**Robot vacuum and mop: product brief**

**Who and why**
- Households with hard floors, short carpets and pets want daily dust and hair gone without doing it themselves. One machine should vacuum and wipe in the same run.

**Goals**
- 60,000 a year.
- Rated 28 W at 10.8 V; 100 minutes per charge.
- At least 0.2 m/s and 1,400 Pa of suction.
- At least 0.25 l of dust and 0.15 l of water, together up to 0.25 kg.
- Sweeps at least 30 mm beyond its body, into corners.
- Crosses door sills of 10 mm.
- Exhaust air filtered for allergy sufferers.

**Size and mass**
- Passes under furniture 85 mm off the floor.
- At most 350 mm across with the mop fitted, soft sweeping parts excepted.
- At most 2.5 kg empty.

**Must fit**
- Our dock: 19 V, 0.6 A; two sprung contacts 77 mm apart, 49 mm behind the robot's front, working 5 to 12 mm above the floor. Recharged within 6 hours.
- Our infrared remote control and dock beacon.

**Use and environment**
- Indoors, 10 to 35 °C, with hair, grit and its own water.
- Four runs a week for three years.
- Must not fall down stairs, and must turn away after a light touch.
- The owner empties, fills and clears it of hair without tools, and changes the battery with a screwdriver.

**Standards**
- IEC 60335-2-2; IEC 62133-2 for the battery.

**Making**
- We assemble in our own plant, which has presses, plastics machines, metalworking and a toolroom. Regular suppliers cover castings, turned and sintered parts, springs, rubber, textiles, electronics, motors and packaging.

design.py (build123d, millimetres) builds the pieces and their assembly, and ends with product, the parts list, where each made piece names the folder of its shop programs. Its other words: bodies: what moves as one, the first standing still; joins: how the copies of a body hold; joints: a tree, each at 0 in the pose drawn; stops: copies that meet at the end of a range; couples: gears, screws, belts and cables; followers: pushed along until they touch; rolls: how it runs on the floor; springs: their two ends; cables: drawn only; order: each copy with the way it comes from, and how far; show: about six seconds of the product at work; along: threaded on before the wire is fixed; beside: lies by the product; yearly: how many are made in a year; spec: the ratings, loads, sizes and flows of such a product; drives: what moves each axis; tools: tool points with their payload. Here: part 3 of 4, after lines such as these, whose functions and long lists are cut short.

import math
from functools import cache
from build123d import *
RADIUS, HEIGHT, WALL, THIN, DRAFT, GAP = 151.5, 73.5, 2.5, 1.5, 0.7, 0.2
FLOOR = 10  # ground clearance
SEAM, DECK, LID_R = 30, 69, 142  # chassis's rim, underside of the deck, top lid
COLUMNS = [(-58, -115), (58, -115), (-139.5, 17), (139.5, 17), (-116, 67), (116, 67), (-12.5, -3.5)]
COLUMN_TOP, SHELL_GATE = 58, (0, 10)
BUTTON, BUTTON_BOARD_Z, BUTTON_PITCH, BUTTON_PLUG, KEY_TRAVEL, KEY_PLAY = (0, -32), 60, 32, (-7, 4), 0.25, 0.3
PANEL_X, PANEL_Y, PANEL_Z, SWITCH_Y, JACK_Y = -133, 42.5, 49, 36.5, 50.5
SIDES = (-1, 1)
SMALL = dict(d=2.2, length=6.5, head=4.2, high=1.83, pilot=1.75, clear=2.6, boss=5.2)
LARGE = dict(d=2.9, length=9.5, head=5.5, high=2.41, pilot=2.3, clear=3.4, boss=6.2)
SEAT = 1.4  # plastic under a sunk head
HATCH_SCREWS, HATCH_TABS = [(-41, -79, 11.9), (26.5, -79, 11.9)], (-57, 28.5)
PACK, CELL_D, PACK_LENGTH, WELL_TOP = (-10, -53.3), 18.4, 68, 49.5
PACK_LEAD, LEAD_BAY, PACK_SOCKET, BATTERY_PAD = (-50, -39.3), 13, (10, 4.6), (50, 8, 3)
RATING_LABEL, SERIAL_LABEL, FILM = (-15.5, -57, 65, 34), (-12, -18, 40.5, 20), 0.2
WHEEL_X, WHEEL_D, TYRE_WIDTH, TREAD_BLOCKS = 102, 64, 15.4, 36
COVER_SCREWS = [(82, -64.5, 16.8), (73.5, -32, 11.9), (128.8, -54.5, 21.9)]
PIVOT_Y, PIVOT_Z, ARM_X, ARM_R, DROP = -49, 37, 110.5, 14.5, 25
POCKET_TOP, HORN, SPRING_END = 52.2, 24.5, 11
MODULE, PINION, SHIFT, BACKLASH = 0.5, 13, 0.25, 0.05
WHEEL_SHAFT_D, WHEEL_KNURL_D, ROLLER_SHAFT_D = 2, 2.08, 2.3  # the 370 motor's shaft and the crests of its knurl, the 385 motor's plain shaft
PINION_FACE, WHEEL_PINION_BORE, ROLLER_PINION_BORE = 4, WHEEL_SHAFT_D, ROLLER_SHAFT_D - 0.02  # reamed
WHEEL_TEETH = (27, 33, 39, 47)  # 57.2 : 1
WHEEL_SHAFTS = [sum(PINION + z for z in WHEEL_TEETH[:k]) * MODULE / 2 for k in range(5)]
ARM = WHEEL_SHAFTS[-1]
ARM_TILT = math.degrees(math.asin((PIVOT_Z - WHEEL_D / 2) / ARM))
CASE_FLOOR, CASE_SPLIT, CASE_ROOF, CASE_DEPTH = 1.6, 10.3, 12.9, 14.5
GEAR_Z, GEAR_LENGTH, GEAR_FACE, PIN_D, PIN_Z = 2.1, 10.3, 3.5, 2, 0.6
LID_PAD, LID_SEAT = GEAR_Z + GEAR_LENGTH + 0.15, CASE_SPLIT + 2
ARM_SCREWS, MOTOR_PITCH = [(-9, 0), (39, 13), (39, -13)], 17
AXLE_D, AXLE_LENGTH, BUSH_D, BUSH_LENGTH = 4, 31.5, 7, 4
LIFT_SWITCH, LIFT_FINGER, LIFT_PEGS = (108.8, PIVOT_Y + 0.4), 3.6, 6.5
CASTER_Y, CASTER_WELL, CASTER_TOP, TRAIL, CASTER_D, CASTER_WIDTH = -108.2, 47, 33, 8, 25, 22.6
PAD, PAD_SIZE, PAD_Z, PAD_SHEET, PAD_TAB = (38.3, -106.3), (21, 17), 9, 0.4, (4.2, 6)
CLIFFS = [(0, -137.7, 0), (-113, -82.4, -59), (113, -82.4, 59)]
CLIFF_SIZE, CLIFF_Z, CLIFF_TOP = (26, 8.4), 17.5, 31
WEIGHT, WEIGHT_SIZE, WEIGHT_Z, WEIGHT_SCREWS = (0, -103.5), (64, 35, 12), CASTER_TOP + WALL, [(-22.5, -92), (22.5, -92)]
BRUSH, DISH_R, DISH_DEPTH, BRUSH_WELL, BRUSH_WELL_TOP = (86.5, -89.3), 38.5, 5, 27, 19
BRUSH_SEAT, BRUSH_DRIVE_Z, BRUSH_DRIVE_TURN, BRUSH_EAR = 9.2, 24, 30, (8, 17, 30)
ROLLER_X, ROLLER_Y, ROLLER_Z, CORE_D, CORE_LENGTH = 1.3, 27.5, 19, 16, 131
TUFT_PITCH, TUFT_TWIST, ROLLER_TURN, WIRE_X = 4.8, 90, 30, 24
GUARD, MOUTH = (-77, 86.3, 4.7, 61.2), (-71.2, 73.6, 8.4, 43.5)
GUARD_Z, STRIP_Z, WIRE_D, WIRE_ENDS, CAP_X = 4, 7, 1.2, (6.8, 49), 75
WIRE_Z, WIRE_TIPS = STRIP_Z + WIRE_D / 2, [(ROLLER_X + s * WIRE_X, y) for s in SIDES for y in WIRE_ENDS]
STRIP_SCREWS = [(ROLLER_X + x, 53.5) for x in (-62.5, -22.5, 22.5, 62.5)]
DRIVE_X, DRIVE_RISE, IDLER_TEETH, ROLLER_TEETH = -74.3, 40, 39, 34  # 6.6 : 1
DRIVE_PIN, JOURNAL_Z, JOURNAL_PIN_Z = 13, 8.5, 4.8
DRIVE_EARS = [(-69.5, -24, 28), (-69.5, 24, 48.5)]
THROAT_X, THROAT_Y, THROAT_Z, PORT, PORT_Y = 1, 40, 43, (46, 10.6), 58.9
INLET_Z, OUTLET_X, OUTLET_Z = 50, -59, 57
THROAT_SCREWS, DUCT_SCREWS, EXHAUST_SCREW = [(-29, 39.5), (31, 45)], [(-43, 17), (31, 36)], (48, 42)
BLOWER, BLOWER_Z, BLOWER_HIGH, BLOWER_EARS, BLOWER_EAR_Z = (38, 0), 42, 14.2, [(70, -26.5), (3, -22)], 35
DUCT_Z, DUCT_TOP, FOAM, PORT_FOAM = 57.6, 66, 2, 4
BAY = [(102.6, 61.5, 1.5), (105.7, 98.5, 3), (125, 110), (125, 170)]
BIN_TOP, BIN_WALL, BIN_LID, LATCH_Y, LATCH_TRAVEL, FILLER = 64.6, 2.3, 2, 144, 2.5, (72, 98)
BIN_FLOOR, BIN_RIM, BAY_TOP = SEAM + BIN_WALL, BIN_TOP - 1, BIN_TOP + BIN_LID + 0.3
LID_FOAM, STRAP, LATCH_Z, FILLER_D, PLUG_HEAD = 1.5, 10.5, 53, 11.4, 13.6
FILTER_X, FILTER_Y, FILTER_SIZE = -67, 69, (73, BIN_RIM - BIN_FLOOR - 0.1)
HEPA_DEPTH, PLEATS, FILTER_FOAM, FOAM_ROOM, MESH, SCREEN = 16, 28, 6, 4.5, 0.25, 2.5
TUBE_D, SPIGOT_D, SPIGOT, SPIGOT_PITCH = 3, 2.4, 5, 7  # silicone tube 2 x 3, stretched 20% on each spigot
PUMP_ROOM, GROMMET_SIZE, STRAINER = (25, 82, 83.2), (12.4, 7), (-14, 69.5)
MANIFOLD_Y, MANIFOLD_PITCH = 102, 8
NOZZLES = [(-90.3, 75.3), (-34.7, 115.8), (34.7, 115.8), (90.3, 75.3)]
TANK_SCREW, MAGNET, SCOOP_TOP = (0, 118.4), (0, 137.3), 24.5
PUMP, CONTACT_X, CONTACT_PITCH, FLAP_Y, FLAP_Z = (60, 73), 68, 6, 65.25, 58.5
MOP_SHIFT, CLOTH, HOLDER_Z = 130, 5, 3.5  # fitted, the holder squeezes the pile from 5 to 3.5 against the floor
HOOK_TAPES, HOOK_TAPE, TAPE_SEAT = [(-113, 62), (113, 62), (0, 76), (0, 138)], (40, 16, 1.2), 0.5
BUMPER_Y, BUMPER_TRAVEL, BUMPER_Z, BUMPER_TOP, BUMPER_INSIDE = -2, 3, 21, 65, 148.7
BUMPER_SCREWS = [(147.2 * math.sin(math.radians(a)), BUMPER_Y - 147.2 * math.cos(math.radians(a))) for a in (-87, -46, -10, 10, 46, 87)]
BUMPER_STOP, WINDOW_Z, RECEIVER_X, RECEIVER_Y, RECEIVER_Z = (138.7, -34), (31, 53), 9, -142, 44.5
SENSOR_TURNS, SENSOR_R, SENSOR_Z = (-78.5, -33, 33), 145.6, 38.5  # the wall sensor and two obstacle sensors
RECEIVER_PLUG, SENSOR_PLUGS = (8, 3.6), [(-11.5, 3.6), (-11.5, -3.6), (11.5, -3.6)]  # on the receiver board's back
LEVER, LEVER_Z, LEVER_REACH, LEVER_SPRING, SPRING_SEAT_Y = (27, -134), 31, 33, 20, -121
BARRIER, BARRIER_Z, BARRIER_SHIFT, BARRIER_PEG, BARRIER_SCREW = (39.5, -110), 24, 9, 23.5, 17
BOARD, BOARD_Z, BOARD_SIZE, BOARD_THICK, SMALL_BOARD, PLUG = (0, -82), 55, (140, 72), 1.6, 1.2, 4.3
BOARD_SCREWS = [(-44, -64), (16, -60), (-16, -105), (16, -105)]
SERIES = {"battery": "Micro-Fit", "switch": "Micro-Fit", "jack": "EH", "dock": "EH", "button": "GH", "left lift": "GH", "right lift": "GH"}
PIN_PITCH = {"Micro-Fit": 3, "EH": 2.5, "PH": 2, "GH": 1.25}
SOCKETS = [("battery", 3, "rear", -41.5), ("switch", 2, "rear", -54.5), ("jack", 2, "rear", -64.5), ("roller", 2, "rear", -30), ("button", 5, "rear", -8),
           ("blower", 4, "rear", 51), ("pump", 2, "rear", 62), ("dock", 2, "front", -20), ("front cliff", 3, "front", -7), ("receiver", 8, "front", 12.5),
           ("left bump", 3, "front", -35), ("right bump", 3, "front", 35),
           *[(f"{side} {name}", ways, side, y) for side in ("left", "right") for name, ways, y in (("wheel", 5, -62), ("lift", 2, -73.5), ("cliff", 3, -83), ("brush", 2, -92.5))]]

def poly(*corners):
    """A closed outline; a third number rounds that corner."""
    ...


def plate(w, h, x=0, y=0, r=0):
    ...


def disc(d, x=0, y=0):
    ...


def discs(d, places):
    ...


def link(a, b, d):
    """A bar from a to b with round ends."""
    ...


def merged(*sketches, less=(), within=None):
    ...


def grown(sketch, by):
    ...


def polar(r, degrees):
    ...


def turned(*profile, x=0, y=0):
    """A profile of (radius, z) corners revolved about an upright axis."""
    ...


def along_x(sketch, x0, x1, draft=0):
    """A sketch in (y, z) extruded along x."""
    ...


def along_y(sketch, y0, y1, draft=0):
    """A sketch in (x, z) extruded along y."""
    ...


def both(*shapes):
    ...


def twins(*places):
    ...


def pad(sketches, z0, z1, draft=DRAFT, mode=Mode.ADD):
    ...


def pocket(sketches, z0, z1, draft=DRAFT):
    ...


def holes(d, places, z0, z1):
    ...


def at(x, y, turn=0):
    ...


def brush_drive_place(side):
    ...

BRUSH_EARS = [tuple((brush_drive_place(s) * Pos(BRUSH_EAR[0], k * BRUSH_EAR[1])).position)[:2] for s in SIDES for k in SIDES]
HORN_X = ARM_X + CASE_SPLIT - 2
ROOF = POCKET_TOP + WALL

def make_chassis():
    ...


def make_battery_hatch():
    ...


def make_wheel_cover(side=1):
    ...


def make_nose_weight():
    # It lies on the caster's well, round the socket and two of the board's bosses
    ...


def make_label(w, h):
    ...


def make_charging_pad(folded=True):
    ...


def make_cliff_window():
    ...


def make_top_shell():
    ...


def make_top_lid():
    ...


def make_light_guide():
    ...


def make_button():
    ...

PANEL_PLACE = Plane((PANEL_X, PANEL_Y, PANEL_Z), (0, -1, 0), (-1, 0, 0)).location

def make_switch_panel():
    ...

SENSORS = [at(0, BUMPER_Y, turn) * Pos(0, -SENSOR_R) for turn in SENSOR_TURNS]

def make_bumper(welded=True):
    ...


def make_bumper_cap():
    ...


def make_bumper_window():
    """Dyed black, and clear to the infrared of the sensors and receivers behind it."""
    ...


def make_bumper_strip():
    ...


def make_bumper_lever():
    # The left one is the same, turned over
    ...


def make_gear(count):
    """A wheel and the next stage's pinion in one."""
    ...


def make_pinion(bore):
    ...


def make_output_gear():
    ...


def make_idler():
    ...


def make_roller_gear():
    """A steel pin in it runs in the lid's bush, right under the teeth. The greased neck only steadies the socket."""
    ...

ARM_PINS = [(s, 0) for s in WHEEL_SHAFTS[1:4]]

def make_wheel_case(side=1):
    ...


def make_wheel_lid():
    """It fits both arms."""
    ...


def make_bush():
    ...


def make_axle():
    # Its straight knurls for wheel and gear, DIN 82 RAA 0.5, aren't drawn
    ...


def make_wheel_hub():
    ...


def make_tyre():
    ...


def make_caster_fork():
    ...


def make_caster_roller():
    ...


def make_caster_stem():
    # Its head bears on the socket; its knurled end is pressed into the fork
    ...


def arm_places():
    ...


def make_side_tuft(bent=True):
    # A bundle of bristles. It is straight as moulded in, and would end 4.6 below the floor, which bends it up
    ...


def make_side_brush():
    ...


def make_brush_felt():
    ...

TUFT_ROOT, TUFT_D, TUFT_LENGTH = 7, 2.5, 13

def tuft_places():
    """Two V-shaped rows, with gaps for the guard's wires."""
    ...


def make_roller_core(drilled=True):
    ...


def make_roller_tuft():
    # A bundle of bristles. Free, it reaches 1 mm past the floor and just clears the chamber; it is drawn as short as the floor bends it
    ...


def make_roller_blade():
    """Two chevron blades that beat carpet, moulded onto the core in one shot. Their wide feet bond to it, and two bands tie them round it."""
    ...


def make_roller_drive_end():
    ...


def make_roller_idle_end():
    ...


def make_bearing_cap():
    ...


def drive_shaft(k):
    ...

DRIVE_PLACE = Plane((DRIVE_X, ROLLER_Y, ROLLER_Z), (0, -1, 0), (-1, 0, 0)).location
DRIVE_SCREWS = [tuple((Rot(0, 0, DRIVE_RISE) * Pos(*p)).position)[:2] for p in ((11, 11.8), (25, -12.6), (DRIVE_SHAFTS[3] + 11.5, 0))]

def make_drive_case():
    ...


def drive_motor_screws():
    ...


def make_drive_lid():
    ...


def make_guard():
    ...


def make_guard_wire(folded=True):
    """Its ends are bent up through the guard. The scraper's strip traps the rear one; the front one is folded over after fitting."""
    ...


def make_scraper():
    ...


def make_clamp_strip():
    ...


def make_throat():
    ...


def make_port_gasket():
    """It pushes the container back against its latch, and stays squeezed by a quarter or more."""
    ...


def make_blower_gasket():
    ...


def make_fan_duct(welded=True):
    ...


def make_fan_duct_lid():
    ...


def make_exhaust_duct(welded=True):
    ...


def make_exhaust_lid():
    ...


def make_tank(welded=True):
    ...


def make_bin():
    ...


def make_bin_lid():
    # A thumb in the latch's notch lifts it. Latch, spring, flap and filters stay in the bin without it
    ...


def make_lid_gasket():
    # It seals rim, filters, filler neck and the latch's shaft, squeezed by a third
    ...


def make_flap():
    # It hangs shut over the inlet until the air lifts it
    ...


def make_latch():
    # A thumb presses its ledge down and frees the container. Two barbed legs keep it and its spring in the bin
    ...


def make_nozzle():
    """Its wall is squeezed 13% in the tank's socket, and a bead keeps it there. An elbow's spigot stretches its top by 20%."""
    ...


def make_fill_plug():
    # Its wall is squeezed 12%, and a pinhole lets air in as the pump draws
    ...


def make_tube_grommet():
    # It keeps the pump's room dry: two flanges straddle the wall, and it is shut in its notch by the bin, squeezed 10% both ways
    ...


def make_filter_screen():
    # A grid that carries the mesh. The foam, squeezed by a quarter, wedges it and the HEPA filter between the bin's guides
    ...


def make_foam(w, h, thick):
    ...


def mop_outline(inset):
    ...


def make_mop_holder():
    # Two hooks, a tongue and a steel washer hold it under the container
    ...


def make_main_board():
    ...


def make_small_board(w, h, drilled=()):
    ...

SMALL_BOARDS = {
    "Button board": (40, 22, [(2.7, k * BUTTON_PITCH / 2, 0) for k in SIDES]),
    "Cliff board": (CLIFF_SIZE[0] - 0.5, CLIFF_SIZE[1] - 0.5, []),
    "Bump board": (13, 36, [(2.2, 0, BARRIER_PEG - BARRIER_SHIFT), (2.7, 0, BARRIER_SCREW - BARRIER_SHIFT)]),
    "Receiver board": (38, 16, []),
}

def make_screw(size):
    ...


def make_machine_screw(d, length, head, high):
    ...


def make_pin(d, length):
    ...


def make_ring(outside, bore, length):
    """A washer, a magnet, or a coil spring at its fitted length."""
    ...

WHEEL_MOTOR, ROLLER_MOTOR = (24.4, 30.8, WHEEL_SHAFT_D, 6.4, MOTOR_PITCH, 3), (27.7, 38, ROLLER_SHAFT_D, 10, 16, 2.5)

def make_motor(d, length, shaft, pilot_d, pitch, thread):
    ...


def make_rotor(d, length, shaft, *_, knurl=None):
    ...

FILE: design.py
def make_encoder_board():
    with BuildPart() as board:
        pad(merged(disc(22.6), less=[disc(7), plate(0.6, 2.1, 9), plate(0.6, 2.1, -9)]), 0, 1.2, 0)
        pad([plate(3, 1.4, *polar(9, a)) for a in (-135, -45)], 1.2, 3, 0)  # Hall sensors
        pad(plate(8, 3, 0, 8.7), 1.2, 5.6, 0)  # socket
    return board.part


def make_lift_switch():
    with BuildPart() as switch:
        pad(plate(12.8, 6.5, 0, -0.25), 0, 5.8, 0)
        pocket(plate(3, 3, LIFT_PEGS / 2, 1.5), 2.15, 3.65, 0)
        pad([plate(0.9, 3, x, -5) for x in (-5, 0, 5)], 2.6, 3.2, 0)
        holes(2, [(k * LIFT_PEGS / 2, -1.5) for k in SIDES], 0, 5.8)
    return switch.part


def make_lift_plunger():
    with BuildPart() as plunger:
        pad(plate(2.9, 3.4, LIFT_PEGS / 2, 3.7), 2.2, 3.6, 0)
    return plunger.part


def make_brush_drive():
    # Motor and gearbox as they are sold
    x, y, z = BRUSH_EAR
    with BuildPart() as drive:
        pad(link((0, 0), (16, 0), 26), BRUSH_DRIVE_Z, BRUSH_DRIVE_Z + 10, 0)
        pad(link((x, -y), (x, y), 6.4), z, z + SEAT, 0)
        pad(disc(24.4, 16), BRUSH_DRIVE_Z + 10, BRUSH_DRIVE_Z + 26, 0)
        pad([plate(2, 0.5, 8, k * 4) for k in SIDES], BRUSH_DRIVE_Z + 26, BRUSH_DRIVE_Z + 29, 0)
        holes(8.1, [(0, 0)], BRUSH_DRIVE_Z, BRUSH_DRIVE_Z + 8)
        holes(12.2, [(0, 0)], BRUSH_DRIVE_Z + 3, BRUSH_DRIVE_Z + 6)
        holes(SMALL["clear"], [(x, k * y) for k in SIDES], z, z + SEAT)
    return drive.part


def make_brush_stub():
    with BuildPart() as stub:
        pad(plate(6, 6, r=0.8), 10.4, 17.5, 0)
        pad(disc(8), 17.5, BRUSH_DRIVE_Z + 7.9, 0)
        pad(disc(12), BRUSH_DRIVE_Z + 3.1, BRUSH_DRIVE_Z + 5.9, 0)
        # A head that holds the brush, with a ramp both ways
        add(turned((0, BRUSH_SEAT - 2.6), (1.3, BRUSH_SEAT - 2.6), (2.2, BRUSH_SEAT - 0.8), (2.2, BRUSH_SEAT - 0.6), (1.8, BRUSH_SEAT + 0.05), (1.8, 11), (0, 11)))
    return stub.part


def make_blower():
    top = BLOWER_Z + BLOWER_HIGH
    with BuildSketch() as volute:
        with BuildLine():
            spiral = Spline(*[polar(29 + 7 * (a - 60) / 300, a) for a in range(60, 361, 30)])
            Polyline(spiral @ 1, (36, 27), (18, 27), spiral @ 0)
        make_face()
    ears = [(x - BLOWER[0], y - BLOWER[1]) for x, y in BLOWER_EARS]
    with BuildPart() as blower:
        pad(volute.face(), BLOWER_Z, top, 0)
        pad(disc(22), BLOWER_Z, BLOWER_Z - 6.5, 0)  # motor
        for x, y in ears:
            pad(link((x, y), (0.78 * x, 0.78 * y), 7), BLOWER_EAR_Z, BLOWER_EAR_Z + 2, 0)
            pad(disc(5, 0.78 * x, 0.78 * y), BLOWER_EAR_Z + 2, BLOWER_Z, 0)
        with BuildSketch(Plane.XY.offset(BLOWER_Z + THIN)):
            with BuildLine():
                inner = Spline(*[polar(27.8 + 7 * (a - 60) / 300, a) for a in range(60, 361, 30)])
                Polyline(inner @ 1, (34.8, 28), (19.2, 28), (19.2, 21), inner @ 0)
            make_face()
        extrude(amount=BLOWER_HIGH - 2 * THIN, mode=Mode.SUBTRACT)
        holes(26, [(0, 0)], top - 2, top)
        holes(3.06, [(0, 0)], BLOWER_Z - 5, BLOWER_Z + 2)
        holes(LARGE["clear"], ears, BLOWER_EAR_Z, BLOWER_EAR_Z + 2)
    return blower.part


def make_impeller():
    z = BLOWER_Z + 2.2
    with BuildPart() as impeller:
        pad(disc(53), z, z + 1, 0)
        pad([Rot(0, 0, 40 * k) * link((12, 0), polar(25.6, -35), 1) for k in range(9)], z + 1, z + 8.6, 0)
        pad(merged(disc(53), less=[disc(25)]), z + 8.6, z + 9.6, 0)
        pad(disc(8), z + 1, z + 5, 15)
        pad(disc(3), z, BLOWER_Z - 4.9, 0)
    return impeller.part


def make_pack():
    rise = CELL_D * math.sin(math.radians(60))
    cells = [(-CELL_D / 2, CELL_D / 2), (CELL_D / 2, CELL_D / 2), (0, CELL_D / 2 + rise)]
    with BuildPart() as pack:
        add(along_x(merged(*discs(CELL_D + 0.02, cells), grown(poly(*cells), 4.4)), -PACK_LENGTH / 2, PACK_LENGTH / 2))
        add(along_x(Pos(10.6, 21) * Rot(0, 0, 30) * plate(6, 13), -8, 32))  # protection board under the sleeve
    return pack.part


def make_pack_socket():
    """Its flange bears under the well's roof, and two ears snap over it. z = 0 is the flange's top."""
    w, h = PACK_SOCKET
    with BuildPart() as socket_:
        pad(plate(w, h, r=0.4), -8, WALL + 2.5, 0)
        pad(plate(w + 3, h + 1.2, r=0.4), -1.2, 0, 0)
        add(both(along_y(poly((w / 2 - 0.2, WALL + 0.1), (w / 2 + 0.7, WALL + 0.1), (w / 2 - 0.2, WALL + 2.4)), -1.2, 1.2)))
        pocket(plate(w - 1.4, h - 1.4), -8, -2, 0)
        holes(2, [(k * 3, 0) for k in (-1, 0, 1)], -2, WALL + 2.5)
    return socket_.part


def make_pack_plug():
    w, h = PACK_SOCKET
    with BuildPart() as plug_:
        pad(plate(w, h, r=0.4), -15, -8, 0)
        pad(plate(w - 1.4, h - 1.4), -8, -2, 0)
        holes(2, [(k * 3, 0) for k in (-1, 0, 1)], -15, -2)
    return plug_.part


def make_manifold():
    with BuildPart() as manifold:
        pad(plate(5, 2 * MANIFOLD_PITCH, r=1), 0, 5, 0)
        add([along_x(disc(SPIGOT_D, k * MANIFOLD_PITCH / 2, 2.5), -2.5 - SPIGOT, 2.5 + SPIGOT) for k in SIDES])
        add(along_y(disc(SPIGOT_D, 0, 2.5), 0, -MANIFOLD_PITCH - SPIGOT))
    return manifold.part


def make_elbow():
    with BuildPart() as elbow:
        pad(disc(4), 0, 4, 0)
        pad(disc(SPIGOT_D), 0, -SPIGOT, 0)
        add(along_x(disc(SPIGOT_D, 0, 2), 0, 2 + SPIGOT))
    return elbow.part


def make_strainer():
    with BuildPart() as strainer:
        add([along_x(plate(9, 5, 0, 2.5, 1), -10, 0), along_x(disc(SPIGOT_D, 0, 2.5), 0, SPIGOT)])
    return strainer.part


def make_pump():
    with BuildPart() as pump:
        add([along_x(plate(14, 14, 0, 7, 2), -12, 5), along_x(disc(12, 0, 7), 5, 19)])
        add([along_x(disc(SPIGOT_D, k * SPIGOT_PITCH / 2, 9), -12, -12 - SPIGOT) for k in SIDES])
        pad([plate(2, 0.5, 17, y) for y in (-3.5, 3.5)], 10, 14.5, 0)  # terminals
    return pump.part


def make_contacts():
    with BuildPart() as contacts:
        add(along_y(merged(plate(12, 4.9, 0, 2.45), less=[disc(2, k * CONTACT_PITCH / 2, 2.5) for k in SIDES]), 0, -4))
    return contacts.part


def make_barrier():
    with BuildPart() as barrier:
        pad(plate(5, 12), 0, 10, 0)
        pocket(plate(5, 4), 2.4, 10, 0)
    return barrier.part


def make_tact_switch():
    with BuildPart() as switch:
        pad(plate(6, 6), 0, 3.4, 0)
        holes(3.6, [(0, 0)], 1.5 - KEY_TRAVEL, 3.4)
    return switch.part


def make_tact_plunger():
    with BuildPart() as plunger:
        pad(disc(3.5), 1.5, 5, 0)
    return plunger.part


def make_rocker():
    with BuildPart() as rocker:
        pad(plate(21, 15), 0, 2, 0)
        pad(plate(19, 12.7), 0, -11, 0)
        pad([plate(0.8, 4.8, k * 3.5) for k in SIDES], -11, -17.1, 0)
        add(along_y(poly((-8.3, 2), (8.3, 2), (8.3, 5.1), (0, 3.1), (-8.3, 3.1)), -5, 5))
    return rocker.part


def make_jack():
    with BuildPart() as jack:
        add(turned((0, -13), (3.25, -13), (3.25, -8), (4, -8), (4, 0), (5, 0), (5, 2), (2.85, 2), (2.85, -7), (1, -7), (1, 0), (0, 0)))
    return jack.part


def make_jack_nut():
    with BuildPart() as nut:
        with BuildSketch():
            RegularPolygon(5, 6, major_radius=False)
            Circle(4, mode=Mode.SUBTRACT)
        extrude(amount=2)
    return nut.part


def make_hepa():
    """220 cm2 of paper."""
    w, h = FILTER_SIZE
    with BuildPart() as hepa:
        pad(merged(plate(w, h), less=[plate(w - 4, h - 4)]), 0, HEPA_DEPTH, 0)
        pleats = [(-w / 2 + 1.5 + k * (w - 3) / PLEATS / 2, 0.3 + (HEPA_DEPTH - 3.6) * (k % 2)) for k in range(2 * PLEATS + 1)]
        add(along_y(poly(*pleats, *[(x, z + 3) for x, z in reversed(pleats)]), 1.5 - h / 2, h / 2 - 1.5))
    return hepa.part


def make_cloth():
    with BuildPart() as cloth:
        pad(mop_outline(0), 0, CLOTH, 0)
        pocket([merged(plate(300, 0.8, 0, y), within=mop_outline(4)) for y in range(70, 152, 4)], 0, 0.6, 0)  # rows of loops inside the bound edge
    return cloth.part


# Places

OVER = Rot(180, 0, 0)
UPRIGHT = Plane.XZ.location  # z toward the nose
ARMS = [Plane((s * ARM_X, PIVOT_Y, PIVOT_Z), (0, *polar(1, -ARM_TILT)), (s, 0, 0)).location for s in SIDES]
ROLLER = Pos(ROLLER_X, ROLLER_Y, ROLLER_Z) * Rot(ROLLER_TURN, 0, 0)
ROLLER_ENDS = [ROLLER * Pos(s * CORE_LENGTH / 2, 0, 0) * Rot(0, s * 90, 0) for s in SIDES]
CAP = Pos(CAP_X, ROLLER_Y, ROLLER_Z) * Rot(0, 90, 0)
LIFTS = [Pos(-LIFT_SWITCH[0], LIFT_SWITCH[1], ROOF) * Rot(0, 0, 180), Pos(*LIFT_SWITCH, ROOF + 5.8) * OVER]
BRUSHES = [Pos(*p) for p in twins(BRUSH)]
MOP = Rot(0, 0, -90) * Pos(0, MOP_SHIFT)
HOLDER = MOP * Pos(0, 0, CLOTH - HOLDER_Z)
SENSOR_BOARDS = [place * Pos(0, SMALL_BOARD, SENSOR_Z) * UPRIGHT for place in SENSORS]
RECEIVER = Pos(0, RECEIVER_Y, RECEIVER_Z) * UPRIGHT
ELBOWS = [at(*place, turn) * Pos(0, 0, FLOOR + 10) for place, turn in zip(NOZZLES, (90, 0, 180, 90))]
CONTACTS = [Pos(CONTACT_X, BAY[0][1] - 0.2, SEAM - 5), Pos(CONTACT_X, BAY[0][1] + 0.4, SEAM - 5) * Rot(0, 0, 180)]
MANIFOLD, GROMMET_Z = Pos(0, MANIFOLD_Y, FLOOR + WALL), SEAM - GROMMET_SIZE[1] / 2
FILTER_Z = BIN_FLOOR + FILTER_SIZE[1] / 2

WHEEL_SPRING = dict(wire=0.8, outer=6.5, fitted=SPRING_END - PIVOT_Y - 3.1)
BUMPER_SPRING = dict(wire=0.45, outer=5, fitted=SPRING_SEAT_Y - LEVER[1] - 0.5)
LATCH_SPRING = dict(wire=0.5, outer=5.2, fitted=BIN_TOP - THIN - BIN_FLOOR)


def make_spring(wire, outer, fitted):
    return make_ring(outer, outer - 2 * wire, fitted)


def meshing(turn, count, other):
    """How far the next gear of the roller's drive is turned, so that a tooth meets a gap."""
    return DRIVE_RISE + 180 - (0.5 - (DRIVE_RISE - turn) * count / 360) * 360 / other


IDLER_TURN = meshing(-ROLLER_TURN, ROLLER_TEETH, IDLER_TEETH)
STEP_TURN = meshing(IDLER_TURN, IDLER_TEETH, PINION)
PINION_TURN = meshing(STEP_TURN, WHEEL_TEETH[1], PINION)


def down(places, z=None):
    return [Pos(p[0], p[1], p[2] if z is None else z) for p in places]


def up(places, z=None):
    return [place * OVER for place in down(places, z)]


if __name__ == "__main__":
    small, large = make_screw(SMALL), make_screw(LARGE)
    m3, m25 = make_machine_screw(3, 5, 5.6, 2.4), make_machine_screw(2.5, 5, 5, 2.1)
    gears = [make_gear(count) for count in WHEEL_TEETH[:3]]
    pinion, gear_pin, bush, output_gear, axle = make_pinion(WHEEL_PINION_BORE), make_pin(PIN_D, 14), make_bush(), make_output_gear(), make_axle()
    hub, tyre, wheel_lid, wheel_motor, wheel_rotor = make_wheel_hub(), make_tyre(), make_wheel_lid(), make_motor(*WHEEL_MOTOR), make_rotor(*WHEEL_MOTOR, knurl=WHEEL_KNURL_D)
    encoder, magnet_disc, lift_switch, wheel_spring = make_encoder_board(), make_ring(14, 1.96, 2), make_lift_switch(), make_spring(**WHEEL_SPRING)
    contact, window, lever, lever_spring, barrier = make_charging_pad(), make_cliff_window(), make_bumper_lever(), make_spring(**BUMPER_SPRING), make_barrier()
    brush, side_tuft, brush_drive, stub, felt = make_side_brush(), make_side_tuft(), make_brush_drive(), make_brush_stub(), make_brush_felt()
    long_screw, drive_pin, elbow, tape = make_screw({**LARGE, "length": 19}), make_pin(PIN_D, DRIVE_PIN), make_elbow(), make_foam(*HOOK_TAPE)
    tuft, wire, gasket, nozzle, washer = make_roller_tuft(), make_guard_wire(), make_port_gasket(), make_nozzle(), make_ring(7, 3.2, 0.5)
    boards = {name: make_small_board(*sizes) for name, sizes in SMALL_BOARDS.items()}
    gear_top, tail, button_top = GEAR_Z + GEAR_LENGTH, -WHEEL_MOTOR[1], BUTTON_BOARD_Z + SMALL_BOARD
    in_drive = lambda k, z, turn=0: DRIVE_PLACE * Pos(*drive_shaft(k), z) * Rot(0, 0, turn)
    contact_pin, in_contacts = make_pin(2, 5.3), [Pos(k * CONTACT_PITCH / 2, 0.3, 2.5) * UPRIGHT for k in SIDES]
    in_filter = lambda y: Pos(FILTER_X, FILTER_Y + 0.4 + HEPA_DEPTH + y, FILTER_Z) * UPRIGHT
    assembly = Compound(children=[
        Pos() * make_chassis(),  # Chassis-1
        Pos() * make_top_shell(),  # Top shell-1
        Pos(0, 0, DECK + WALL) * make_top_lid(),  # Top lid-1
        *[place * large for place in up(COLUMNS, COLUMN_TOP - WALL)],  # Housing screw
        Pos(*BUTTON, button_top) * make_light_guide(),  # Light guide-1
        Pos(*BUTTON, button_top) * make_button(),  # Button-1
        Pos(*BUTTON, BUTTON_BOARD_Z) * boards["Button board"],  # Button board-1
        Pos(*BUTTON, button_top) * make_tact_switch(),  # Tact switch-1
        Pos(*BUTTON, button_top) * make_tact_plunger(),  # Tact plunger-1
        *[Pos(BUTTON[0] + s * BUTTON_PITCH / 2, BUTTON[1], BUTTON_BOARD_Z) * OVER * small for s in SIDES],  # Button screw
        PANEL_PLACE * make_switch_panel(),  # Switch panel-1
        PANEL_PLACE * at(PANEL_Y - SWITCH_Y, 0, 90) * make_rocker(),  # Power switch-1
        PANEL_PLACE * Pos(PANEL_Y - JACK_Y, 0) * make_jack(),  # Charging jack-1
        PANEL_PLACE * Pos(PANEL_Y - JACK_Y, 0, -THIN - 2) * make_jack_nut(),  # Jack nut-1
        Pos(*BOARD, BOARD_Z) * make_main_board(),  # Main board-1
        *[place * small for place in down(BOARD_SCREWS, BOARD_Z + BOARD_THICK)],  # Board screw
        Pos(*PACK, FLOOR + WALL + 0.5) * make_pack(),  # Battery pack-1
        Pos(*PACK, WELL_TOP - BATTERY_PAD[2]) * make_foam(*BATTERY_PAD),  # Battery pad-1
        Pos(*PACK_LEAD, WELL_TOP) * make_pack_socket(),  # Battery connector-1
        Pos(*PACK_LEAD, WELL_TOP) * make_pack_plug(),  # Battery plug-1
        Pos(*WEIGHT, WEIGHT_Z) * make_nose_weight(),  # Nose weight-1
        *[place * long_screw for place in down(WEIGHT_SCREWS, WEIGHT_Z + WEIGHT_SIZE[2])],  # Weight screw
        Pos() * make_battery_hatch(),  # Battery hatch-1
        *[place * small for place in up(HATCH_SCREWS)],  # Hatch screw
        Pos(*RATING_LABEL[:2], FLOOR - FILM) * make_label(*RATING_LABEL[2:]),  # Rating label-1
        Pos(*SERIAL_LABEL[:2], FLOOR - FILM) * make_label(*SERIAL_LABEL[2:]),  # Serial label-1
        *[place * contact for place in down(twins(PAD), PAD_Z - PAD_SHEET)],  # Charging pad
        *[at(*p) * Pos(0, 0, CLIFF_Z) * window for p in CLIFFS],  # Cliff window
        *[at(*p) * Pos(0, 0, CLIFF_TOP) * OVER * boards["Cliff board"] for p in CLIFFS],  # Cliff board
        Pos() * make_wheel_cover(-1),  # Left wheel cover-1
        Pos() * make_wheel_cover(1),  # Right wheel cover-1
        *[place * small for place in up(twins(*COVER_SCREWS))],  # Cover screw
        ARMS[0] * make_wheel_case(-1),  # Left gear case-1
        ARMS[1] * make_wheel_case(1),  # Right gear case-1
        *[arm * wheel_lid for arm in ARMS],  # Gear case lid
        *[arm * Pos(*p, LID_SEAT) * small for arm in ARMS for p in ARM_SCREWS],  # Case screw
        *[arm * wheel_motor for arm in ARMS],  # Wheel motor
        *[arm * wheel_rotor for arm in ARMS],  # Wheel rotor
        *[arm * Pos(0, k * MOTOR_PITCH / 2, CASE_FLOOR) * m3 for arm in ARMS for k in SIDES],  # Wheel motor screw
        *[arm * Pos(0, 0, tail - 1.6) * Rot(0, 180, 90 - 90 * s) * encoder for arm, s in zip(ARMS, SIDES)],  # Encoder board
        *[arm * Pos(0, 0, tail - 6.2) * magnet_disc for arm in ARMS],  # Encoder disc
        *[arm * Pos(0, 0, GEAR_Z) * pinion for arm in ARMS],  # Pinion
        *[arm * Pos(WHEEL_SHAFTS[1], 0, GEAR_Z) * gears[0] for arm in ARMS],  # Gear 27
        *[place * gears[1] for place in [arm * Pos(WHEEL_SHAFTS[2], 0, gear_top) * OVER for arm in ARMS] + [in_drive(2, GEAR_Z, STEP_TURN)]],  # Gear 33
        *[arm * Pos(WHEEL_SHAFTS[3], 0, GEAR_Z) * gears[2] for arm in ARMS],  # Gear 39
        *[arm * Pos(ARM, 0, gear_top) * OVER * output_gear for arm in ARMS],  # Output gear
        *[arm * Pos(*p, PIN_Z) * gear_pin for arm in ARMS for p in ARM_PINS],  # Gear pin
        *[place * bush for place in [arm * Pos(ARM, 0, z) for arm in ARMS for z in (GEAR_Z - 0.1 - BUSH_LENGTH, LID_PAD)] + [CAP * Pos(0, 0, 0.1), in_drive(0, CASE_ROOF - BUSH_LENGTH)]],  # Bush
        *[arm * Pos(ARM, 0, WHEEL_X - ARM_X - 7) * axle for arm in ARMS],  # Axle
        *[arm * Pos(ARM, 0, WHEEL_X - ARM_X) * hub for arm in ARMS],  # Wheel hub
        *[arm * Pos(ARM, 0, WHEEL_X - ARM_X) * tyre for arm in ARMS],  # Tyre
        *[Pos(s * HORN_X, PIVOT_Y + 3, PIVOT_Z + HORN) * Rot(-90, 0, 0) * wheel_spring for s in SIDES],  # Wheel spring
        *[place * lift_switch for place in LIFTS],  # Lift switch
        *[place * make_lift_plunger() for place in LIFTS],  # Lift plunger
        Pos(0, CASTER_Y) * make_caster_fork(),  # Caster fork-1
        Pos(0, CASTER_Y + TRAIL, CASTER_D / 2) * Rot(0, 90, 0) * make_caster_roller(),  # Caster roller-1
        Pos(-16, CASTER_Y + TRAIL, CASTER_D / 2) * Rot(0, 90, 0) * make_pin(3, 32),  # Caster pin-1
        Pos(0, CASTER_Y, CASTER_TOP + 11.35) * make_caster_stem(),  # Caster stem-1
        *[brush_drive_place(s) * brush_drive for s in SIDES],  # Brush gearmotor
        *[place * stub for place in BRUSHES],  # Brush stub
        *[place * small for place in down(BRUSH_EARS, BRUSH_EAR[2] + SEAT)],  # Gearmotor screw
        *[place * felt for place in down(twins(BRUSH), BRUSH_WELL_TOP - 2)],  # Brush felt
        *[place * brush for place in BRUSHES],  # Side brush
        *[place * arm * side_tuft for place in BRUSHES for arm in arm_places()],  # Side tuft
        ROLLER * make_roller_core(),  # Roller core-1
        *[ROLLER * place * tuft for place in tuft_places()],  # Roller tuft
        ROLLER * make_roller_blade(),  # Roller blade-1
        ROLLER_ENDS[0] * make_roller_drive_end(),  # Roller drive end-1
        ROLLER_ENDS[1] * make_roller_idle_end(),  # Roller idle end-1
        CAP * Pos(0, 0, -12.3) * make_pin(AXLE_D, 16),  # Roller pin-1
        CAP * make_bearing_cap(),  # Bearing cap-1
        DRIVE_PLACE * make_drive_case(),  # Drive case-1
        DRIVE_PLACE * make_drive_lid(),  # Drive lid-1
        *[DRIVE_PLACE * Pos(*p, LID_SEAT) * small for p in DRIVE_SCREWS],  # Drive lid screw
        in_drive(3, 0, DRIVE_RISE) * make_motor(*ROLLER_MOTOR),  # Roller motor-1
        in_drive(3, 0) * make_rotor(*ROLLER_MOTOR),  # Roller rotor-1
        *[DRIVE_PLACE * Pos(*p, CASE_FLOOR) * m25 for p in drive_motor_screws()],  # Roller motor screw
        in_drive(3, GEAR_Z, PINION_TURN) * make_pinion(ROLLER_PINION_BORE),  # Roller pinion-1
        *[in_drive(k, PIN_Z) * drive_pin for k in (1, 2)],  # Drive pin
        in_drive(0, JOURNAL_PIN_Z) * make_pin(AXLE_D, 8),  # Journal pin-1
        in_drive(1, gear_top, IDLER_TURN) * OVER * make_idler(),  # Idler gear-1
        in_drive(0, 0, -ROLLER_TURN) * make_roller_gear(),  # Roller gear-1
        *[Pos(x, y, z + 2) * large for x, y, z in DRIVE_EARS],  # Drive screw
        Pos() * make_guard(),  # Guard-1
        *[Pos(ROLLER_X + s * WIRE_X, WIRE_ENDS[0], WIRE_Z) * wire for s in SIDES],  # Guard wire
        Pos(sum(MOUTH[:2]) / 2, 0) * make_scraper(),  # Scraper-1
        Pos() * make_clamp_strip(),  # Clamp strip-1
        *[place * small for place in up(STRIP_SCREWS, STRIP_Z - SEAT)],  # Scraper screw
        Pos() * make_throat(),  # Throat-1
        *[place * small for place in down(THROAT_SCREWS, THROAT_Z + SEAT)],  # Throat screw
        *[Pos(x, PORT_Y + PORT_FOAM, z) * UPRIGHT * gasket for x, z in ((THROAT_X, INLET_Z), (OUTLET_X, OUTLET_Z))],  # Port gasket
        Pos(*BLOWER) * make_blower(),  # Blower-1
        Pos(*BLOWER) * make_impeller(),  # Impeller-1
        *[place * large for place in down(BLOWER_EARS, BLOWER_EAR_Z + 2)],  # Blower screw
        Pos(*BLOWER, BLOWER_Z + BLOWER_HIGH) * make_blower_gasket(),  # Blower gasket-1
        Pos() * make_fan_duct(),  # Fan duct-1
        Pos() * make_fan_duct_lid(),  # Fan duct lid-1
        *[place * large for place in down(DUCT_SCREWS, DUCT_Z + 2)],  # Duct screw
        Pos() * make_exhaust_duct(),  # Exhaust duct-1
        Pos() * make_exhaust_lid(),  # Exhaust lid-1
        Pos(*EXHAUST_SCREW, BLOWER_Z + SEAT) * small,  # Exhaust screw-1
        Pos() * make_bumper(),  # Bumper-1
        Pos() * make_bumper_cap(),  # Bumper cap-1
        Pos() * make_bumper_window(),  # Bumper window-1
        Pos() * make_bumper_strip(),  # Bumper strip-1
        *[place * small for place in up(BUMPER_SCREWS, BUMPER_Z - SEAT)],  # Bumper screw
        RECEIVER * boards["Receiver board"],  # Receiver board-1
        *[place * boards["Cliff board"] for place in SENSOR_BOARDS],  # Obstacle board
        *[Pos(s * LEVER[0], LEVER[1], LEVER_Z) * Rot(0, 90 - 90 * s, 0) * lever for s in SIDES],  # Bumper lever
        *[place * washer for place in down(twins(LEVER), LEVER_Z + 3.2)],  # Lever washer
        *[place * small for place in down(twins(LEVER), LEVER_Z + 3.7)],  # Lever screw
        *[Pos(s * (LEVER[0] + LEVER_SPRING), SPRING_SEAT_Y, LEVER_Z) * UPRIGHT * lever_spring for s in SIDES],  # Bumper spring
        *[Pos(x, y + BARRIER_SHIFT, BARRIER_Z) * boards["Bump board"] for x, y in twins(BARRIER)],  # Bump board
        *[place * barrier for place in down(twins(BARRIER), BARRIER_Z + SMALL_BOARD)],  # Light barrier
        *[Pos(x, y + BARRIER_SCREW, BARRIER_Z + SMALL_BOARD) * small for x, y in twins(BARRIER)],  # Barrier screw
        CONTACTS[0] * make_contacts(),  # Spring contacts-1
        *[CONTACTS[0] * place * contact_pin for place in in_contacts],  # Spring pin
        Pos() * make_tank(),  # Tank-1
        Pos() * make_bin(),  # Bin-1
        Pos() * make_bin_lid(),  # Bin lid-1
        Pos(0, 0, BIN_TOP - LID_FOAM) * make_lid_gasket(),  # Lid gasket-1
        Pos(*TANK_SCREW, FLOOR + 1.9) * OVER * small,  # Tank screw-1
        Pos(*MAGNET, SCOOP_TOP - 3.5) * make_ring(9, 2.6, 2),  # Mop magnet-1
        Pos(*MAGNET, SCOOP_TOP - 3.5) * OVER * small,  # Magnet screw-1
        *[place * nozzle for place in down(NOZZLES, FLOOR)],  # Nozzle
        Pos(*PUMP, FLOOR + WALL) * make_pump(),  # Water pump-1
        Pos(PUMP_ROOM[0] - 0.85, PUMP[1], GROMMET_Z) * Plane.YZ.location * make_tube_grommet(),  # Tube grommet-1
        *[place * elbow for place in ELBOWS],  # Nozzle elbow
        Pos(*STRAINER, FLOOR + WALL) * make_strainer(),  # Water strainer-1
        MANIFOLD * make_manifold(),  # Water manifold-1
        CONTACTS[1] * make_contacts(),  # Pump contacts-1
        *[CONTACTS[1] * place * contact_pin for place in in_contacts],  # Contact stud
        Pos(*FILLER, BIN_RIM) * make_fill_plug(),  # Fill plug-1
        Pos(THROAT_X, FLAP_Y, FLAP_Z) * UPRIGHT * make_flap(),  # Inlet flap-1
        Pos() * make_latch(),  # Latch-1
        Pos(0, LATCH_Y, BIN_FLOOR) * make_spring(**LATCH_SPRING),  # Latch spring-1
        in_filter(0) * make_hepa(),  # HEPA filter-1
        in_filter(FOAM_ROOM) * make_foam(*FILTER_SIZE, FILTER_FOAM),  # Foam filter-1
        in_filter(FOAM_ROOM + MESH) * make_foam(*FILTER_SIZE, MESH),  # Filter mesh-1
        in_filter(FOAM_ROOM + MESH + SCREEN) * make_filter_screen(),  # Filter screen-1
        HOLDER * make_mop_holder(),  # Mop holder-1
        *[HOLDER * place * tape for place in down(HOOK_TAPES, HOLDER_Z + TAPE_SEAT - HOOK_TAPE[2])],  # Hook tape
        MOP * make_cloth(),  # Mop cloth-1
        HOLDER * Pos(*MAGNET, SCOOP_TOP - 4.5) * make_ring(10, 5.3, 1),  # Mop washer-1
    ])


def copies(name, first, last=None):
    return [f"{name}-{k}" for k in (range(1, first + 1) if last is None else range(first, last + 1))]


def one(*names):
    return [f"{name}-1" for name in names]


def made(material, finish, *names, **more):
    return {name: {"folder": name.lower().replace(" ", "_"), "material": material, "finish": finish, **more} for name in names}


def bought(what, *names, **more):
    return {name: {"bought": what, **more} for name in names}


def motor_threads(d, length, shaft, pilot_d, pitch, thread):
    return [{"male": False, "d": thread, "pitch": {3: 0.5, 2.5: 0.45}[thread], "from": [0, k * pitch / 2, 0], "to": [0, k * pitch / 2, -4]} for k in SIDES]


def put(what, way=None, travel=60, **more):
    return {"put": what if isinstance(what, list) else [what], **({"from": list(way), "travel": travel} if way else {}), **more}


def group(name, first, *steps):
    return {"group": name, "steps": [put(first), *steps]}


def hinge(name, on, place, axis, **more):
    return {"name": name, "type": "hinge", "on": on, "moves": name, "at": list(place), "axis": list(axis), **more}


def slide(name, on, place, axis, travel, **more):
    return {**hinge(name, on, place, axis), "type": "slide", "range": [0, travel], **more}


def point(place, *local):
    return list((place * Pos(*local)).position)


def way(place, *local):
    return [b - a for a, b in zip(point(place, 0, 0, 0), point(place, *local))]


def socket(name):
    """The mouth of a socket on the main board, and the way it faces."""
    _, _, edge, along = next(s for s in SOCKETS if s[0] == name)
    dx, dy = {"rear": (0, 1), "front": (0, -1), "left": (-1, 0), "right": (1, 0)}[edge]
    return ["frame", [dx * BOARD_SIZE[0] / 2 if dx else along, BOARD[1] + dy * BOARD_SIZE[1] / 2 if dy else along, BOARD_Z + BOARD_THICK + 2.4], [dx, dy, 0]]


def cable(d, finish, *stations, body="frame"):
    """Stations are points on one body, or [body, point, way]."""
    spots = [s[1] if isinstance(s, list) else s for s in stations]
    heading = lambda k: list((Vector(*spots[min(k + 1, len(spots) - 1)]) - Vector(*spots[max(k - 1, 0)])).normalized())
    return {"d": d, "finish": finish, "through": [s if isinstance(s, list) else [body, list(s), heading(k)] for k, s in enumerate(stations)]}


def plug(place, count, pitch, toward, body="frame"):
    """A row of terminals along a place's x, and the way that wires run there, out of them at a lead's start and into them at its end."""
    return [[body, point(place, (k - (count - 1) / 2) * pitch, 0, 0), way(place, *toward)] for k in range(count)]


def socket_pins(name):
    """From pin 1 on, which Micro-Fit and EH have at the other end."""
    _, mouth, facing = socket(name)
    ways, series = next(s[1] for s in SOCKETS if s[0] == name), SERIES.get(name, "PH")
    pins = plug(Pos(mouth) * Rot(0, 0, math.degrees(math.atan2(facing[0], -facing[1]))) * Pos(0, 3), ways, PIN_PITCH[series], FORE)
    return pins[::-1] if series in ("Micro-Fit", "EH") else pins


def lead(source, d, middle, ends, body="frame", colours=None, twist=0):
    """A flat lead from a row of terminals, or from the main board's socket of that name, one core to each terminal."""
    starts, centre = socket_pins(source) if isinstance(source, str) else source, lambda row: sum((Vector(s[1]) for s in row), Vector()) / len(row)
    spots, across, rows = [centre(starts), *map(Vector, middle), centre(ends)], Vector(starts[-1][1]) - Vector(starts[0][1]), []
    for before, spot, after in zip(spots, spots[1:], spots[2:]):
        heading = (after - before).normalized()
        along, turn = Axis((0, 0, 0), heading), twist / len(middle) / 2
        across = (across - heading * across.dot(heading)).normalized().rotate(along, turn)
        rows.append([tuple(spot + across * (k - (len(ends) - 1) / 2) * (d + 0.05)) for k in range(len(ends))])
        across = across.rotate(along, turn)
    colours = colours or ["red", *["yellow", "white", "blue", "green", "orange", "grey"][:len(ends) - 2], "black"]
    return [cable(d, f"{colour} rubber", *stations, body=body) for colour, *stations in zip(colours, starts, *rows, sorted(ends, key=lambda end: across.dot(Vector(end[1]))))]


def tube(*stations):
    return cable(TUBE_D, "clear", *stations, body="container")


def in_container(place, local, heading):
    return ["container", point(place, *local), way(place, *heading)]


def in_bumper(turn, r, z):
    x, y = polar(r, turn - 90)
    return x, y + BUMPER_Y, z


def sensor_lead(k, *middle):
    """Along the bumper's wall, from the receiver board to a sensor board."""
    return lead(plug(RECEIVER * Pos(*SENSOR_PLUGS[k], -PLUG), 3, 1, BELOW, "bumper"), 0.7, middle, plug(SENSOR_BOARDS[k] * Pos(0, 0, -PLUG), 3, 1, ABOVE, "bumper"), "bumper")


ABOVE, BELOW, FORE, AFT, LEFT, RIGHT = (0, 0, 1), (0, 0, -1), (0, -1, 0), (0, 1, 0), (-1, 0, 0), (1, 0, 0)
HANDS = [("left", 1, -1), ("right", 2, 1)]
TUFTS = copies("Roller tuft", len(tuft_places()))
BLACK, SATIN, GLOSS, TURQUOISE, WHITE = "#1c1c1e plastic", "#3a3a3c plastic", "#0c0c0e plastic", "#00a6d0 plastic", "#ecebe4 plastic"

def wheel_module(hand, n, s):
    out, inward, case = (s, 0, 0), (-s, 0, 0), f"{hand.title()} gear case-1"
    return [
        group(f"{hand} tyre", f"Wheel hub-{n}", put(f"Tyre-{n}", in_place="poured")),  # injected over the hub
        group(f"{hand} lid", f"Gear case lid-{n}", put(f"Bush-{2 * n}", inward, 20)),
        group(f"{hand} axle", f"Axle-{n}", put(f"Output gear-{n}", out, 25)),
        group(f"{hand} module", case, put(f"Bush-{2 * n - 1}", out, 20), put(copies("Gear pin", 3 * n - 2, 3 * n), out, 25),
              put([f"Wheel motor-{n}", f"Wheel rotor-{n}"], inward, 30), put(copies("Wheel motor screw", 2 * n - 1, 2 * n), out, 25), put(f"Pinion-{n}", out, 20),
              put(f"Encoder board-{n}", inward, 15), put(f"Encoder disc-{n}", inward, 15), put(f"Gear 27-{n}", out, 20), put(f"Gear 39-{n}", out, 20), put(f"Gear 33-{n}", out, 20),
              put(f"@{hand} axle", out, 40), put(f"@{hand} lid", out, 20), put(copies("Case screw", 3 * n - 2, 3 * n), out, 20), put(f"@{hand} tyre", inward, 25)),
        put(f"@{hand} module", BELOW, 70), put(f"{hand.title()} wheel cover-1", BELOW, 40), put(copies("Cover screw", 3 * n - 2, 3 * n), BELOW, 25)]


product = {
    "name": "Robot vacuum and mop",
    "yearly": 60000,
    "pieces": {
        **made("ABS", SATIN, "Chassis", "Battery hatch", "Left wheel cover", "Right wheel cover", "Guard", "Clamp strip", "Bumper strip", "Mop holder"),
        **made("ABS", BLACK, "Top shell", "Bumper cap", "Switch panel", "Wheel hub", "Throat", "Bin", "Bin lid", "Inlet flap", "Filter screen"),
        **made("ABS", GLOSS, "Top lid", "Left gear case", "Right gear case", "Gear case lid"),
        **made("ABS", "#b9bcc0 plastic", "Button", "Fan duct lid"), **made("ABS", BLACK, "Exhaust lid"),
        # Moulded with energy directors, which the ultrasonic weld melts down after fitting
        **made("ABS", SATIN, "Tank", set=True), **made("ABS", BLACK, "Bumper", "Exhaust duct", set=True), **made("ABS", "#b9bcc0 plastic", "Fan duct", set=True),
        **made("ABS", TURQUOISE, "Roller core", "Latch"),
        **made("ABS", TURQUOISE, "Roller drive end", "Roller idle end"),
        **made("PC", "clear", "Light guide"), **made("PC", "#4a4a4e plastic", "Cliff window"), **made("PC", GLOSS, "Bumper window"),
        **made("acetal (POM)", WHITE, "Gear 27", "Gear 33", "Gear 39", "Output gear", "Idler gear", "Roller gear"),
        **made("acetal (POM)", BLACK, "Bumper lever"),  # black, so that its flag stops the light barrier's infrared
        **made("acetal (POM)", BLACK, "Caster fork", "Bearing cap"), **made("PA6", BLACK, "Caster roller", "Drive case", "Drive lid"),
        **made("TPE", "#2c2c2e rubber", "Tyre"), **made("TPU", BLACK, "Side brush"),
        **made("silicone", "black rubber", "Nozzle", "Tube grommet"), **made("silicone", "#00a6d0 rubber", "Fill plug"),
        **made("TPE", "#00a6d0 rubber", "Roller blade"), **made("rubber EPDM", "black rubber", "Scraper"),
        **made("foam", "black foam", "Port gasket", "Blower gasket", "Lid gasket", "Battery pad", "Foam filter"), **made("felt", "black felt", "Brush felt"),
        **made("PET", "#454547 plastic", "Rating label"), **made("PET", "#d8d8d8 plastic", "Serial label"),
        **made("brass C360", "brass", "Pinion", "Roller pinion"), **made("mild steel S235", "zinc steel", "Nose weight"), **made("sintered bronze", "bronze", "Bush"),
        **made("cold-heading steel C10C", "nickel", "Axle", "Caster stem"), **made("steel DC01", "nickel", "Charging pad", set=True),
        **made("stainless steel 304", "stainless steel", "Guard wire", set=True), **made("stainless steel 304", "stainless steel", "Latch spring"),
        **made("spring steel", "steel", "Wheel spring", "Bumper spring"),
        **made("FR4", "green", "Main board", *SMALL_BOARDS), **made("FR4", "green", "Obstacle board", folder="cliff_board"),
        **bought("TAPPING 2.2x6.5", "Hatch screw", "Cover screw", "Bumper screw", "Scraper screw", finish="blackened steel"),
        **bought("TAPPING 2.2x6.5", "Button screw", "Board screw", "Case screw", "Gearmotor screw", "Drive lid screw", "Throat screw", "Exhaust screw", "Barrier screw", "Lever screw"),
        **bought("TAPPING 2.2x6.5", "Tank screw", "Magnet screw", finish="stainless steel", material="stainless steel 304"),
        **bought("TAPPING 2.9x9.5", "Housing screw", "Drive screw", "Blower screw", "Duct screw"), **bought("TAPPING 2.9x19", "Weight screw"),
        **bought("ISO7045 M3x5", "Wheel motor screw"), **bought("ISO7045 M2.5x5", "Roller motor screw"),  # with a thread-locking patch
        **bought("ISO7089 M3", "Lever washer"), **bought("ISO7089 M5", "Mop washer"),
        **bought("ISO2338 2x14", "Gear pin"), **bought("ISO2338 2x13", "Drive pin"), **bought("ISO2338 4x8", "Journal pin"), **bought("ISO2338 3x32", "Caster pin"), **bought("ISO2338 4x16", "Roller pin"),
        **bought("SWITCH rocker", "Power switch"), **bought("JACK 5.5x2.1", "Charging jack"), **bought("jack nut M8x1", "Jack nut", material="brass", finish="nickel", grams=0.6,
                                                                                                   threads=[{"male": False, "d": 8, "pitch": 1, "from": [0, 0, 0], "to": [0, 0, 2]}]),
        **bought("brushed DC motor 370, 12 V 1.3 W, 5600 rpm, with knurled shaft and suppression capacitor", "Wheel motor", material="steel", finish="zinc steel", grams=36, threads=motor_threads(*WHEEL_MOTOR)),
        **bought("brushed DC motor 370, 12 V 1.3 W, 5600 rpm, with knurled shaft and suppression capacitor", "Wheel rotor", material="steel", finish="copper", grams=15),
        **bought("brushed DC motor 385, 12 V 8 W, 8000 rpm, with suppression capacitor", "Roller motor", material="steel", finish="zinc steel", grams=50, threads=motor_threads(*ROLLER_MOTOR)),
        **bought("brushed DC motor 385, 12 V 8 W, 8000 rpm, with suppression capacitor", "Roller rotor", material="steel", finish="copper", grams=22),
        **bought("Hall encoder board for a 370 motor, 3.3 V", "Encoder board", material="FR4", finish="green plastic", grams=2),
        **bought("encoder magnet disc 14 x 2, 12 poles", "Encoder disc", material="ferrite", finish="#3b3030 plastic", grams=1),
        **bought("geared DC motor for a side brush, 12 V 1 W, 50:1, 150 rpm, with suppression capacitor and snap-on stub", "Brush gearmotor", material="ABS", finish="#8d9094 plastic", grams=40),
        **bought("geared DC motor for a side brush, 12 V 1 W, 50:1, 150 rpm, with suppression capacitor and snap-on stub", "Brush stub", material="acetal (POM)", finish=WHITE, grams=2),
        **bought("brushless DC motor with suction fan, 9 to 12.6 V 15 W, 1600 Pa held by its driver, with speed sensor", "Blower", material="PBT", finish=BLACK, grams=75),
        **bought("brushless DC motor with suction fan, 9 to 12.6 V 15 W, 1600 Pa held by its driver, with speed sensor", "Impeller", material="PBT", finish=WHITE, grams=20),
        **bought("Li-ion battery pack 3S 18650, 10.8 V 2.6 Ah, with protection and thermistor", "Battery pack", material="lithium cells", finish="#2d63b8 plastic", grams=155),
        **bought("3-way panel connector with latching plug, Micro-Fit 3.0, 7 A", "Battery connector", "Battery plug", material="PA6", finish=BLACK, grams=0.6),
        **bought("barbed manifold, 1 in and 4 out, for tube of 2 mm bore", "Water manifold", material="ABS", finish=WHITE, grams=0.6),
        **bought("barbed elbow for tube of 2 mm bore", "Nozzle elbow", material="PP", finish=WHITE, grams=0.1),
        **bought("barbed pick-up strainer for tube of 2 mm bore", "Water strainer", material="ABS", finish=WHITE, grams=0.4),
        **bought("diaphragm water pump 12 V 0.5 W, barbed for tube of 2 mm bore", "Water pump", material="ABS", finish=WHITE, grams=14),
        **bought("2-pin spring contact connector", "Spring contacts", material="PBT", finish=BLACK, grams=0.3), **bought("2-pin contact plate", "Pump contacts", material="PBT", finish=BLACK, grams=0.3),
        **bought("2-pin spring contact connector", "Spring pin", material="brass", finish="brass", grams=0.1), **bought("2-pin contact plate", "Contact stud", material="brass", finish="brass", grams=0.1),
        **bought("microswitch 12.8 x 5.8, 30 V 0.1 A, switching at 0.8 of 2 mm", "Lift switch", material="PBT", finish=BLACK, grams=0.7),
        **bought("microswitch 12.8 x 5.8, 30 V 0.1 A, switching at 0.8 of 2 mm", "Lift plunger", material="PBT", finish=WHITE, grams=0.03),
        **bought("slotted photo interrupter, 4 mm gap", "Light barrier", material="PC", finish=BLACK, grams=0.6),
        **bought("tact switch 6 x 6 x 5", "Tact switch", "Tact plunger", material="PBT", finish=BLACK, grams=0.15),
        **bought("ring magnet 9 x 2.6 x 2", "Mop magnet", material="neodymium", finish="nickel", grams=0.9),
        **bought("nylon bristle tuft 50 mm", "Side tuft", material="nylon bristle", finish="#8c8c8c plastic", grams=0.3, flexible=True),
        **bought(f"nylon bristle tuft {TUFT_LENGTH} mm", "Roller tuft", material="nylon bristle", finish="#101010 plastic", grams=0.05, flexible=True),
        **bought("pleated HEPA filter 73 x 31 x 16", "HEPA filter", material="paper", finish="#f2f2ee plastic", grams=8),
        **bought("woven nylon filter mesh, 100 micron", "Filter mesh", material="nylon fabric", finish="#c8c8c8 plastic", grams=0.2),
        **bought("self-adhesive hook tape 16 x 40", "Hook tape", material="nylon fabric", finish=BLACK, grams=0.4),
        **bought("microfibre mop cloth with bound edge and loop backing", "Mop cloth", material="fabric", finish="#929292 fabric", grams=18),
    },
    "bodies": {
        "frame": ["Chassis-1"],
        "bumper": one("Bumper", "Bumper cap", "Bumper window", "Bumper strip", "Receiver board") + copies("Obstacle board", 3) + copies("Bumper screw", 6),
        **{name: parts for hand, n, s in HANDS for name, parts in {
            f"{hand} arm": [f"{hand.title()} gear case-1", f"Gear case lid-{n}", f"Wheel motor-{n}", f"Encoder board-{n}", *copies("Case screw", 3 * n - 2, 3 * n),
                            *copies("Gear pin", 3 * n - 2, 3 * n), *copies("Bush", 2 * n - 1, 2 * n), *copies("Wheel motor screw", 2 * n - 1, 2 * n)],
            f"{hand} wheel": [f"{piece}-{n}" for piece in ("Axle", "Output gear", "Wheel hub", "Tyre")],
            **{f"{hand} gear {k + 1}": [f"Gear {count}-{n}"] for k, count in enumerate(WHEEL_TEETH[:3])},
            f"{hand} rotor": [f"{piece}-{n}" for piece in ("Wheel rotor", "Pinion", "Encoder disc")],
            f"{hand} brush": [f"Side brush-{n}", f"Brush stub-{n}", *copies("Side tuft", 3 * n - 2, 3 * n)],
            f"{hand} lever": [f"Bumper lever-{n}"], f"{hand} lift switch": [f"Lift plunger-{n}"]}.items()},
        "caster": one("Caster fork", "Caster stem", "Caster pin"), "caster roller": one("Caster roller"),
        "roller": one("Roller core", "Roller drive end", "Roller idle end", "Roller pin", "Roller gear", "Journal pin", "Roller blade") + TUFTS,
        "idler": one("Idler gear"), "roller step": ["Gear 33-3"], "roller rotor": one("Roller rotor", "Roller pinion"), "impeller": one("Impeller"),
        "container": one("Tank", "Bin", "Bin lid", "Lid gasket", "Tube grommet", "Water manifold", "Tank screw", "Mop magnet", "Magnet screw", "Water pump", "Pump contacts", "Fill plug", "Latch spring", "HEPA filter", "Foam filter",
                         "Filter mesh", "Filter screen", "Water strainer") + copies("Nozzle", 4) + copies("Nozzle elbow", 4) + copies("Contact stud", 2),
        "button": one("Button", "Tact plunger"), "latch": one("Latch"), "flap": one("Inlet flap"),
    },
    "joins": [
        *[[*one(a, b), "glue"] for a, b in (("Top lid", "Top shell"), ("Light guide", "Top shell"), ("Switch panel", "Top shell"), ("Battery pad", "Chassis"), ("Rating label", "Battery hatch"),
                                           ("Serial label", "Chassis"), ("Port gasket", "Throat"), ("Blower gasket", "Blower"), ("Bumper window", "Bumper"), ("Receiver board", "Bumper"),
                                           ("Spring contacts", "Chassis"), ("Pump contacts", "Tank"), ("Water pump", "Tank"), ("Roller drive end", "Roller core"), ("Roller idle end", "Roller core"),
                                           ("Filter mesh", "Filter screen"), ("Lid gasket", "Bin lid"), ("Water manifold", "Tank"), ("Water strainer", "Tank"), ("Mop washer", "Mop holder"))],
        # Ultrasonic welds. Bumper, ducts and tank are moulded with energy directors, and drawn with them melted down
        *[[*one(a, b), "weld"] for a, b in (("Bumper cap", "Bumper"), ("Fan duct lid", "Fan duct"), ("Exhaust lid", "Exhaust duct"), ("Bin", "Tank"))],
        *[[*one(a, b), "press"] for a, b in (("Caster stem", "Caster fork"), ("Roller pin", "Roller idle end"), ("Fill plug", "Bin"),
                                            ("Roller pinion", "Roller rotor"), ("Journal pin", "Roller gear"))],
        *[[*one(a, b), "snap"] for a, b in (("Guard", "Chassis"), ("Bin lid", "Bin"), ("Caster pin", "Caster fork"), ("Power switch", "Switch panel"),
                                           ("Battery connector", "Chassis"), ("Latch", "Bin"), ("Inlet flap", "Bin"))],
        ["Port gasket-2", "Fan duct-1", "glue"], ["Tact switch-1", "Button board-1", "solder"], ["Button-1", "Tact plunger-1", "rests"],
        *[join for copy in copies("Hook tape", 4) for join in ([copy, "Mop holder-1", "glue"], [copy, "Mop cloth-1", "snap"])],  # the hooks catch in the cloth's loop backing
        ["Bush-5", "Bearing cap-1", "press"], ["Bush-6", "Drive lid-1", "press"], *[[pin, "Drive case-1", "press"] for pin in copies("Drive pin", 2)],
        *[[copy, "Chassis-1", "stake"] for copy in copies("Charging pad", 2)], *[[copy, "Guard-1", "stake"] for copy in copies("Guard wire", 2)],
        *[[copy, "Bumper-1", "glue"] for copy in copies("Obstacle board", 3)],
        *[[copy, "Chassis-1", "glue"] for copy in copies("Cliff window", 3) + copies("Cliff board", 3) + copies("Brush felt", 2)],
        *[[copy, "Tank-1", "press"] for copy in copies("Nozzle", 4)], *[[f"Nozzle elbow-{n}", f"Nozzle-{n}", "press"] for n in range(1, 5)],
        *[[copy, "Roller core-1", "press"] for copy in TUFTS],  # a wire staple anchors each tuft in its hole
        ["Roller blade-1", "Roller core-1", "overmould"],
        *[join for hand, n, s in HANDS for join in (
            *[[copy, f"{hand.title()} gear case-1", "press"] for copy in copies("Gear pin", 3 * n - 2, 3 * n) + [f"Bush-{2 * n - 1}"]], [f"Bush-{2 * n}", f"Gear case lid-{n}", "press"],
            *[[f"{a}-{n}", f"{b}-{n}", how] for a, b, how in (("Pinion", "Wheel rotor", "press"), ("Encoder disc", "Wheel rotor", "press"), ("Encoder board", "Wheel motor", "solder"),
                                                             ("Output gear", "Axle", "press"), ("Wheel hub", "Axle", "press"), ("Tyre", "Wheel hub", "overmould"), ("Light barrier", "Bump board", "solder"), ("Side brush", "Brush stub", "snap"))],
            *[[f"Side brush-{n}", copy, "overmould"] for copy in copies("Side tuft", 3 * n - 2, 3 * n)])],
    ],
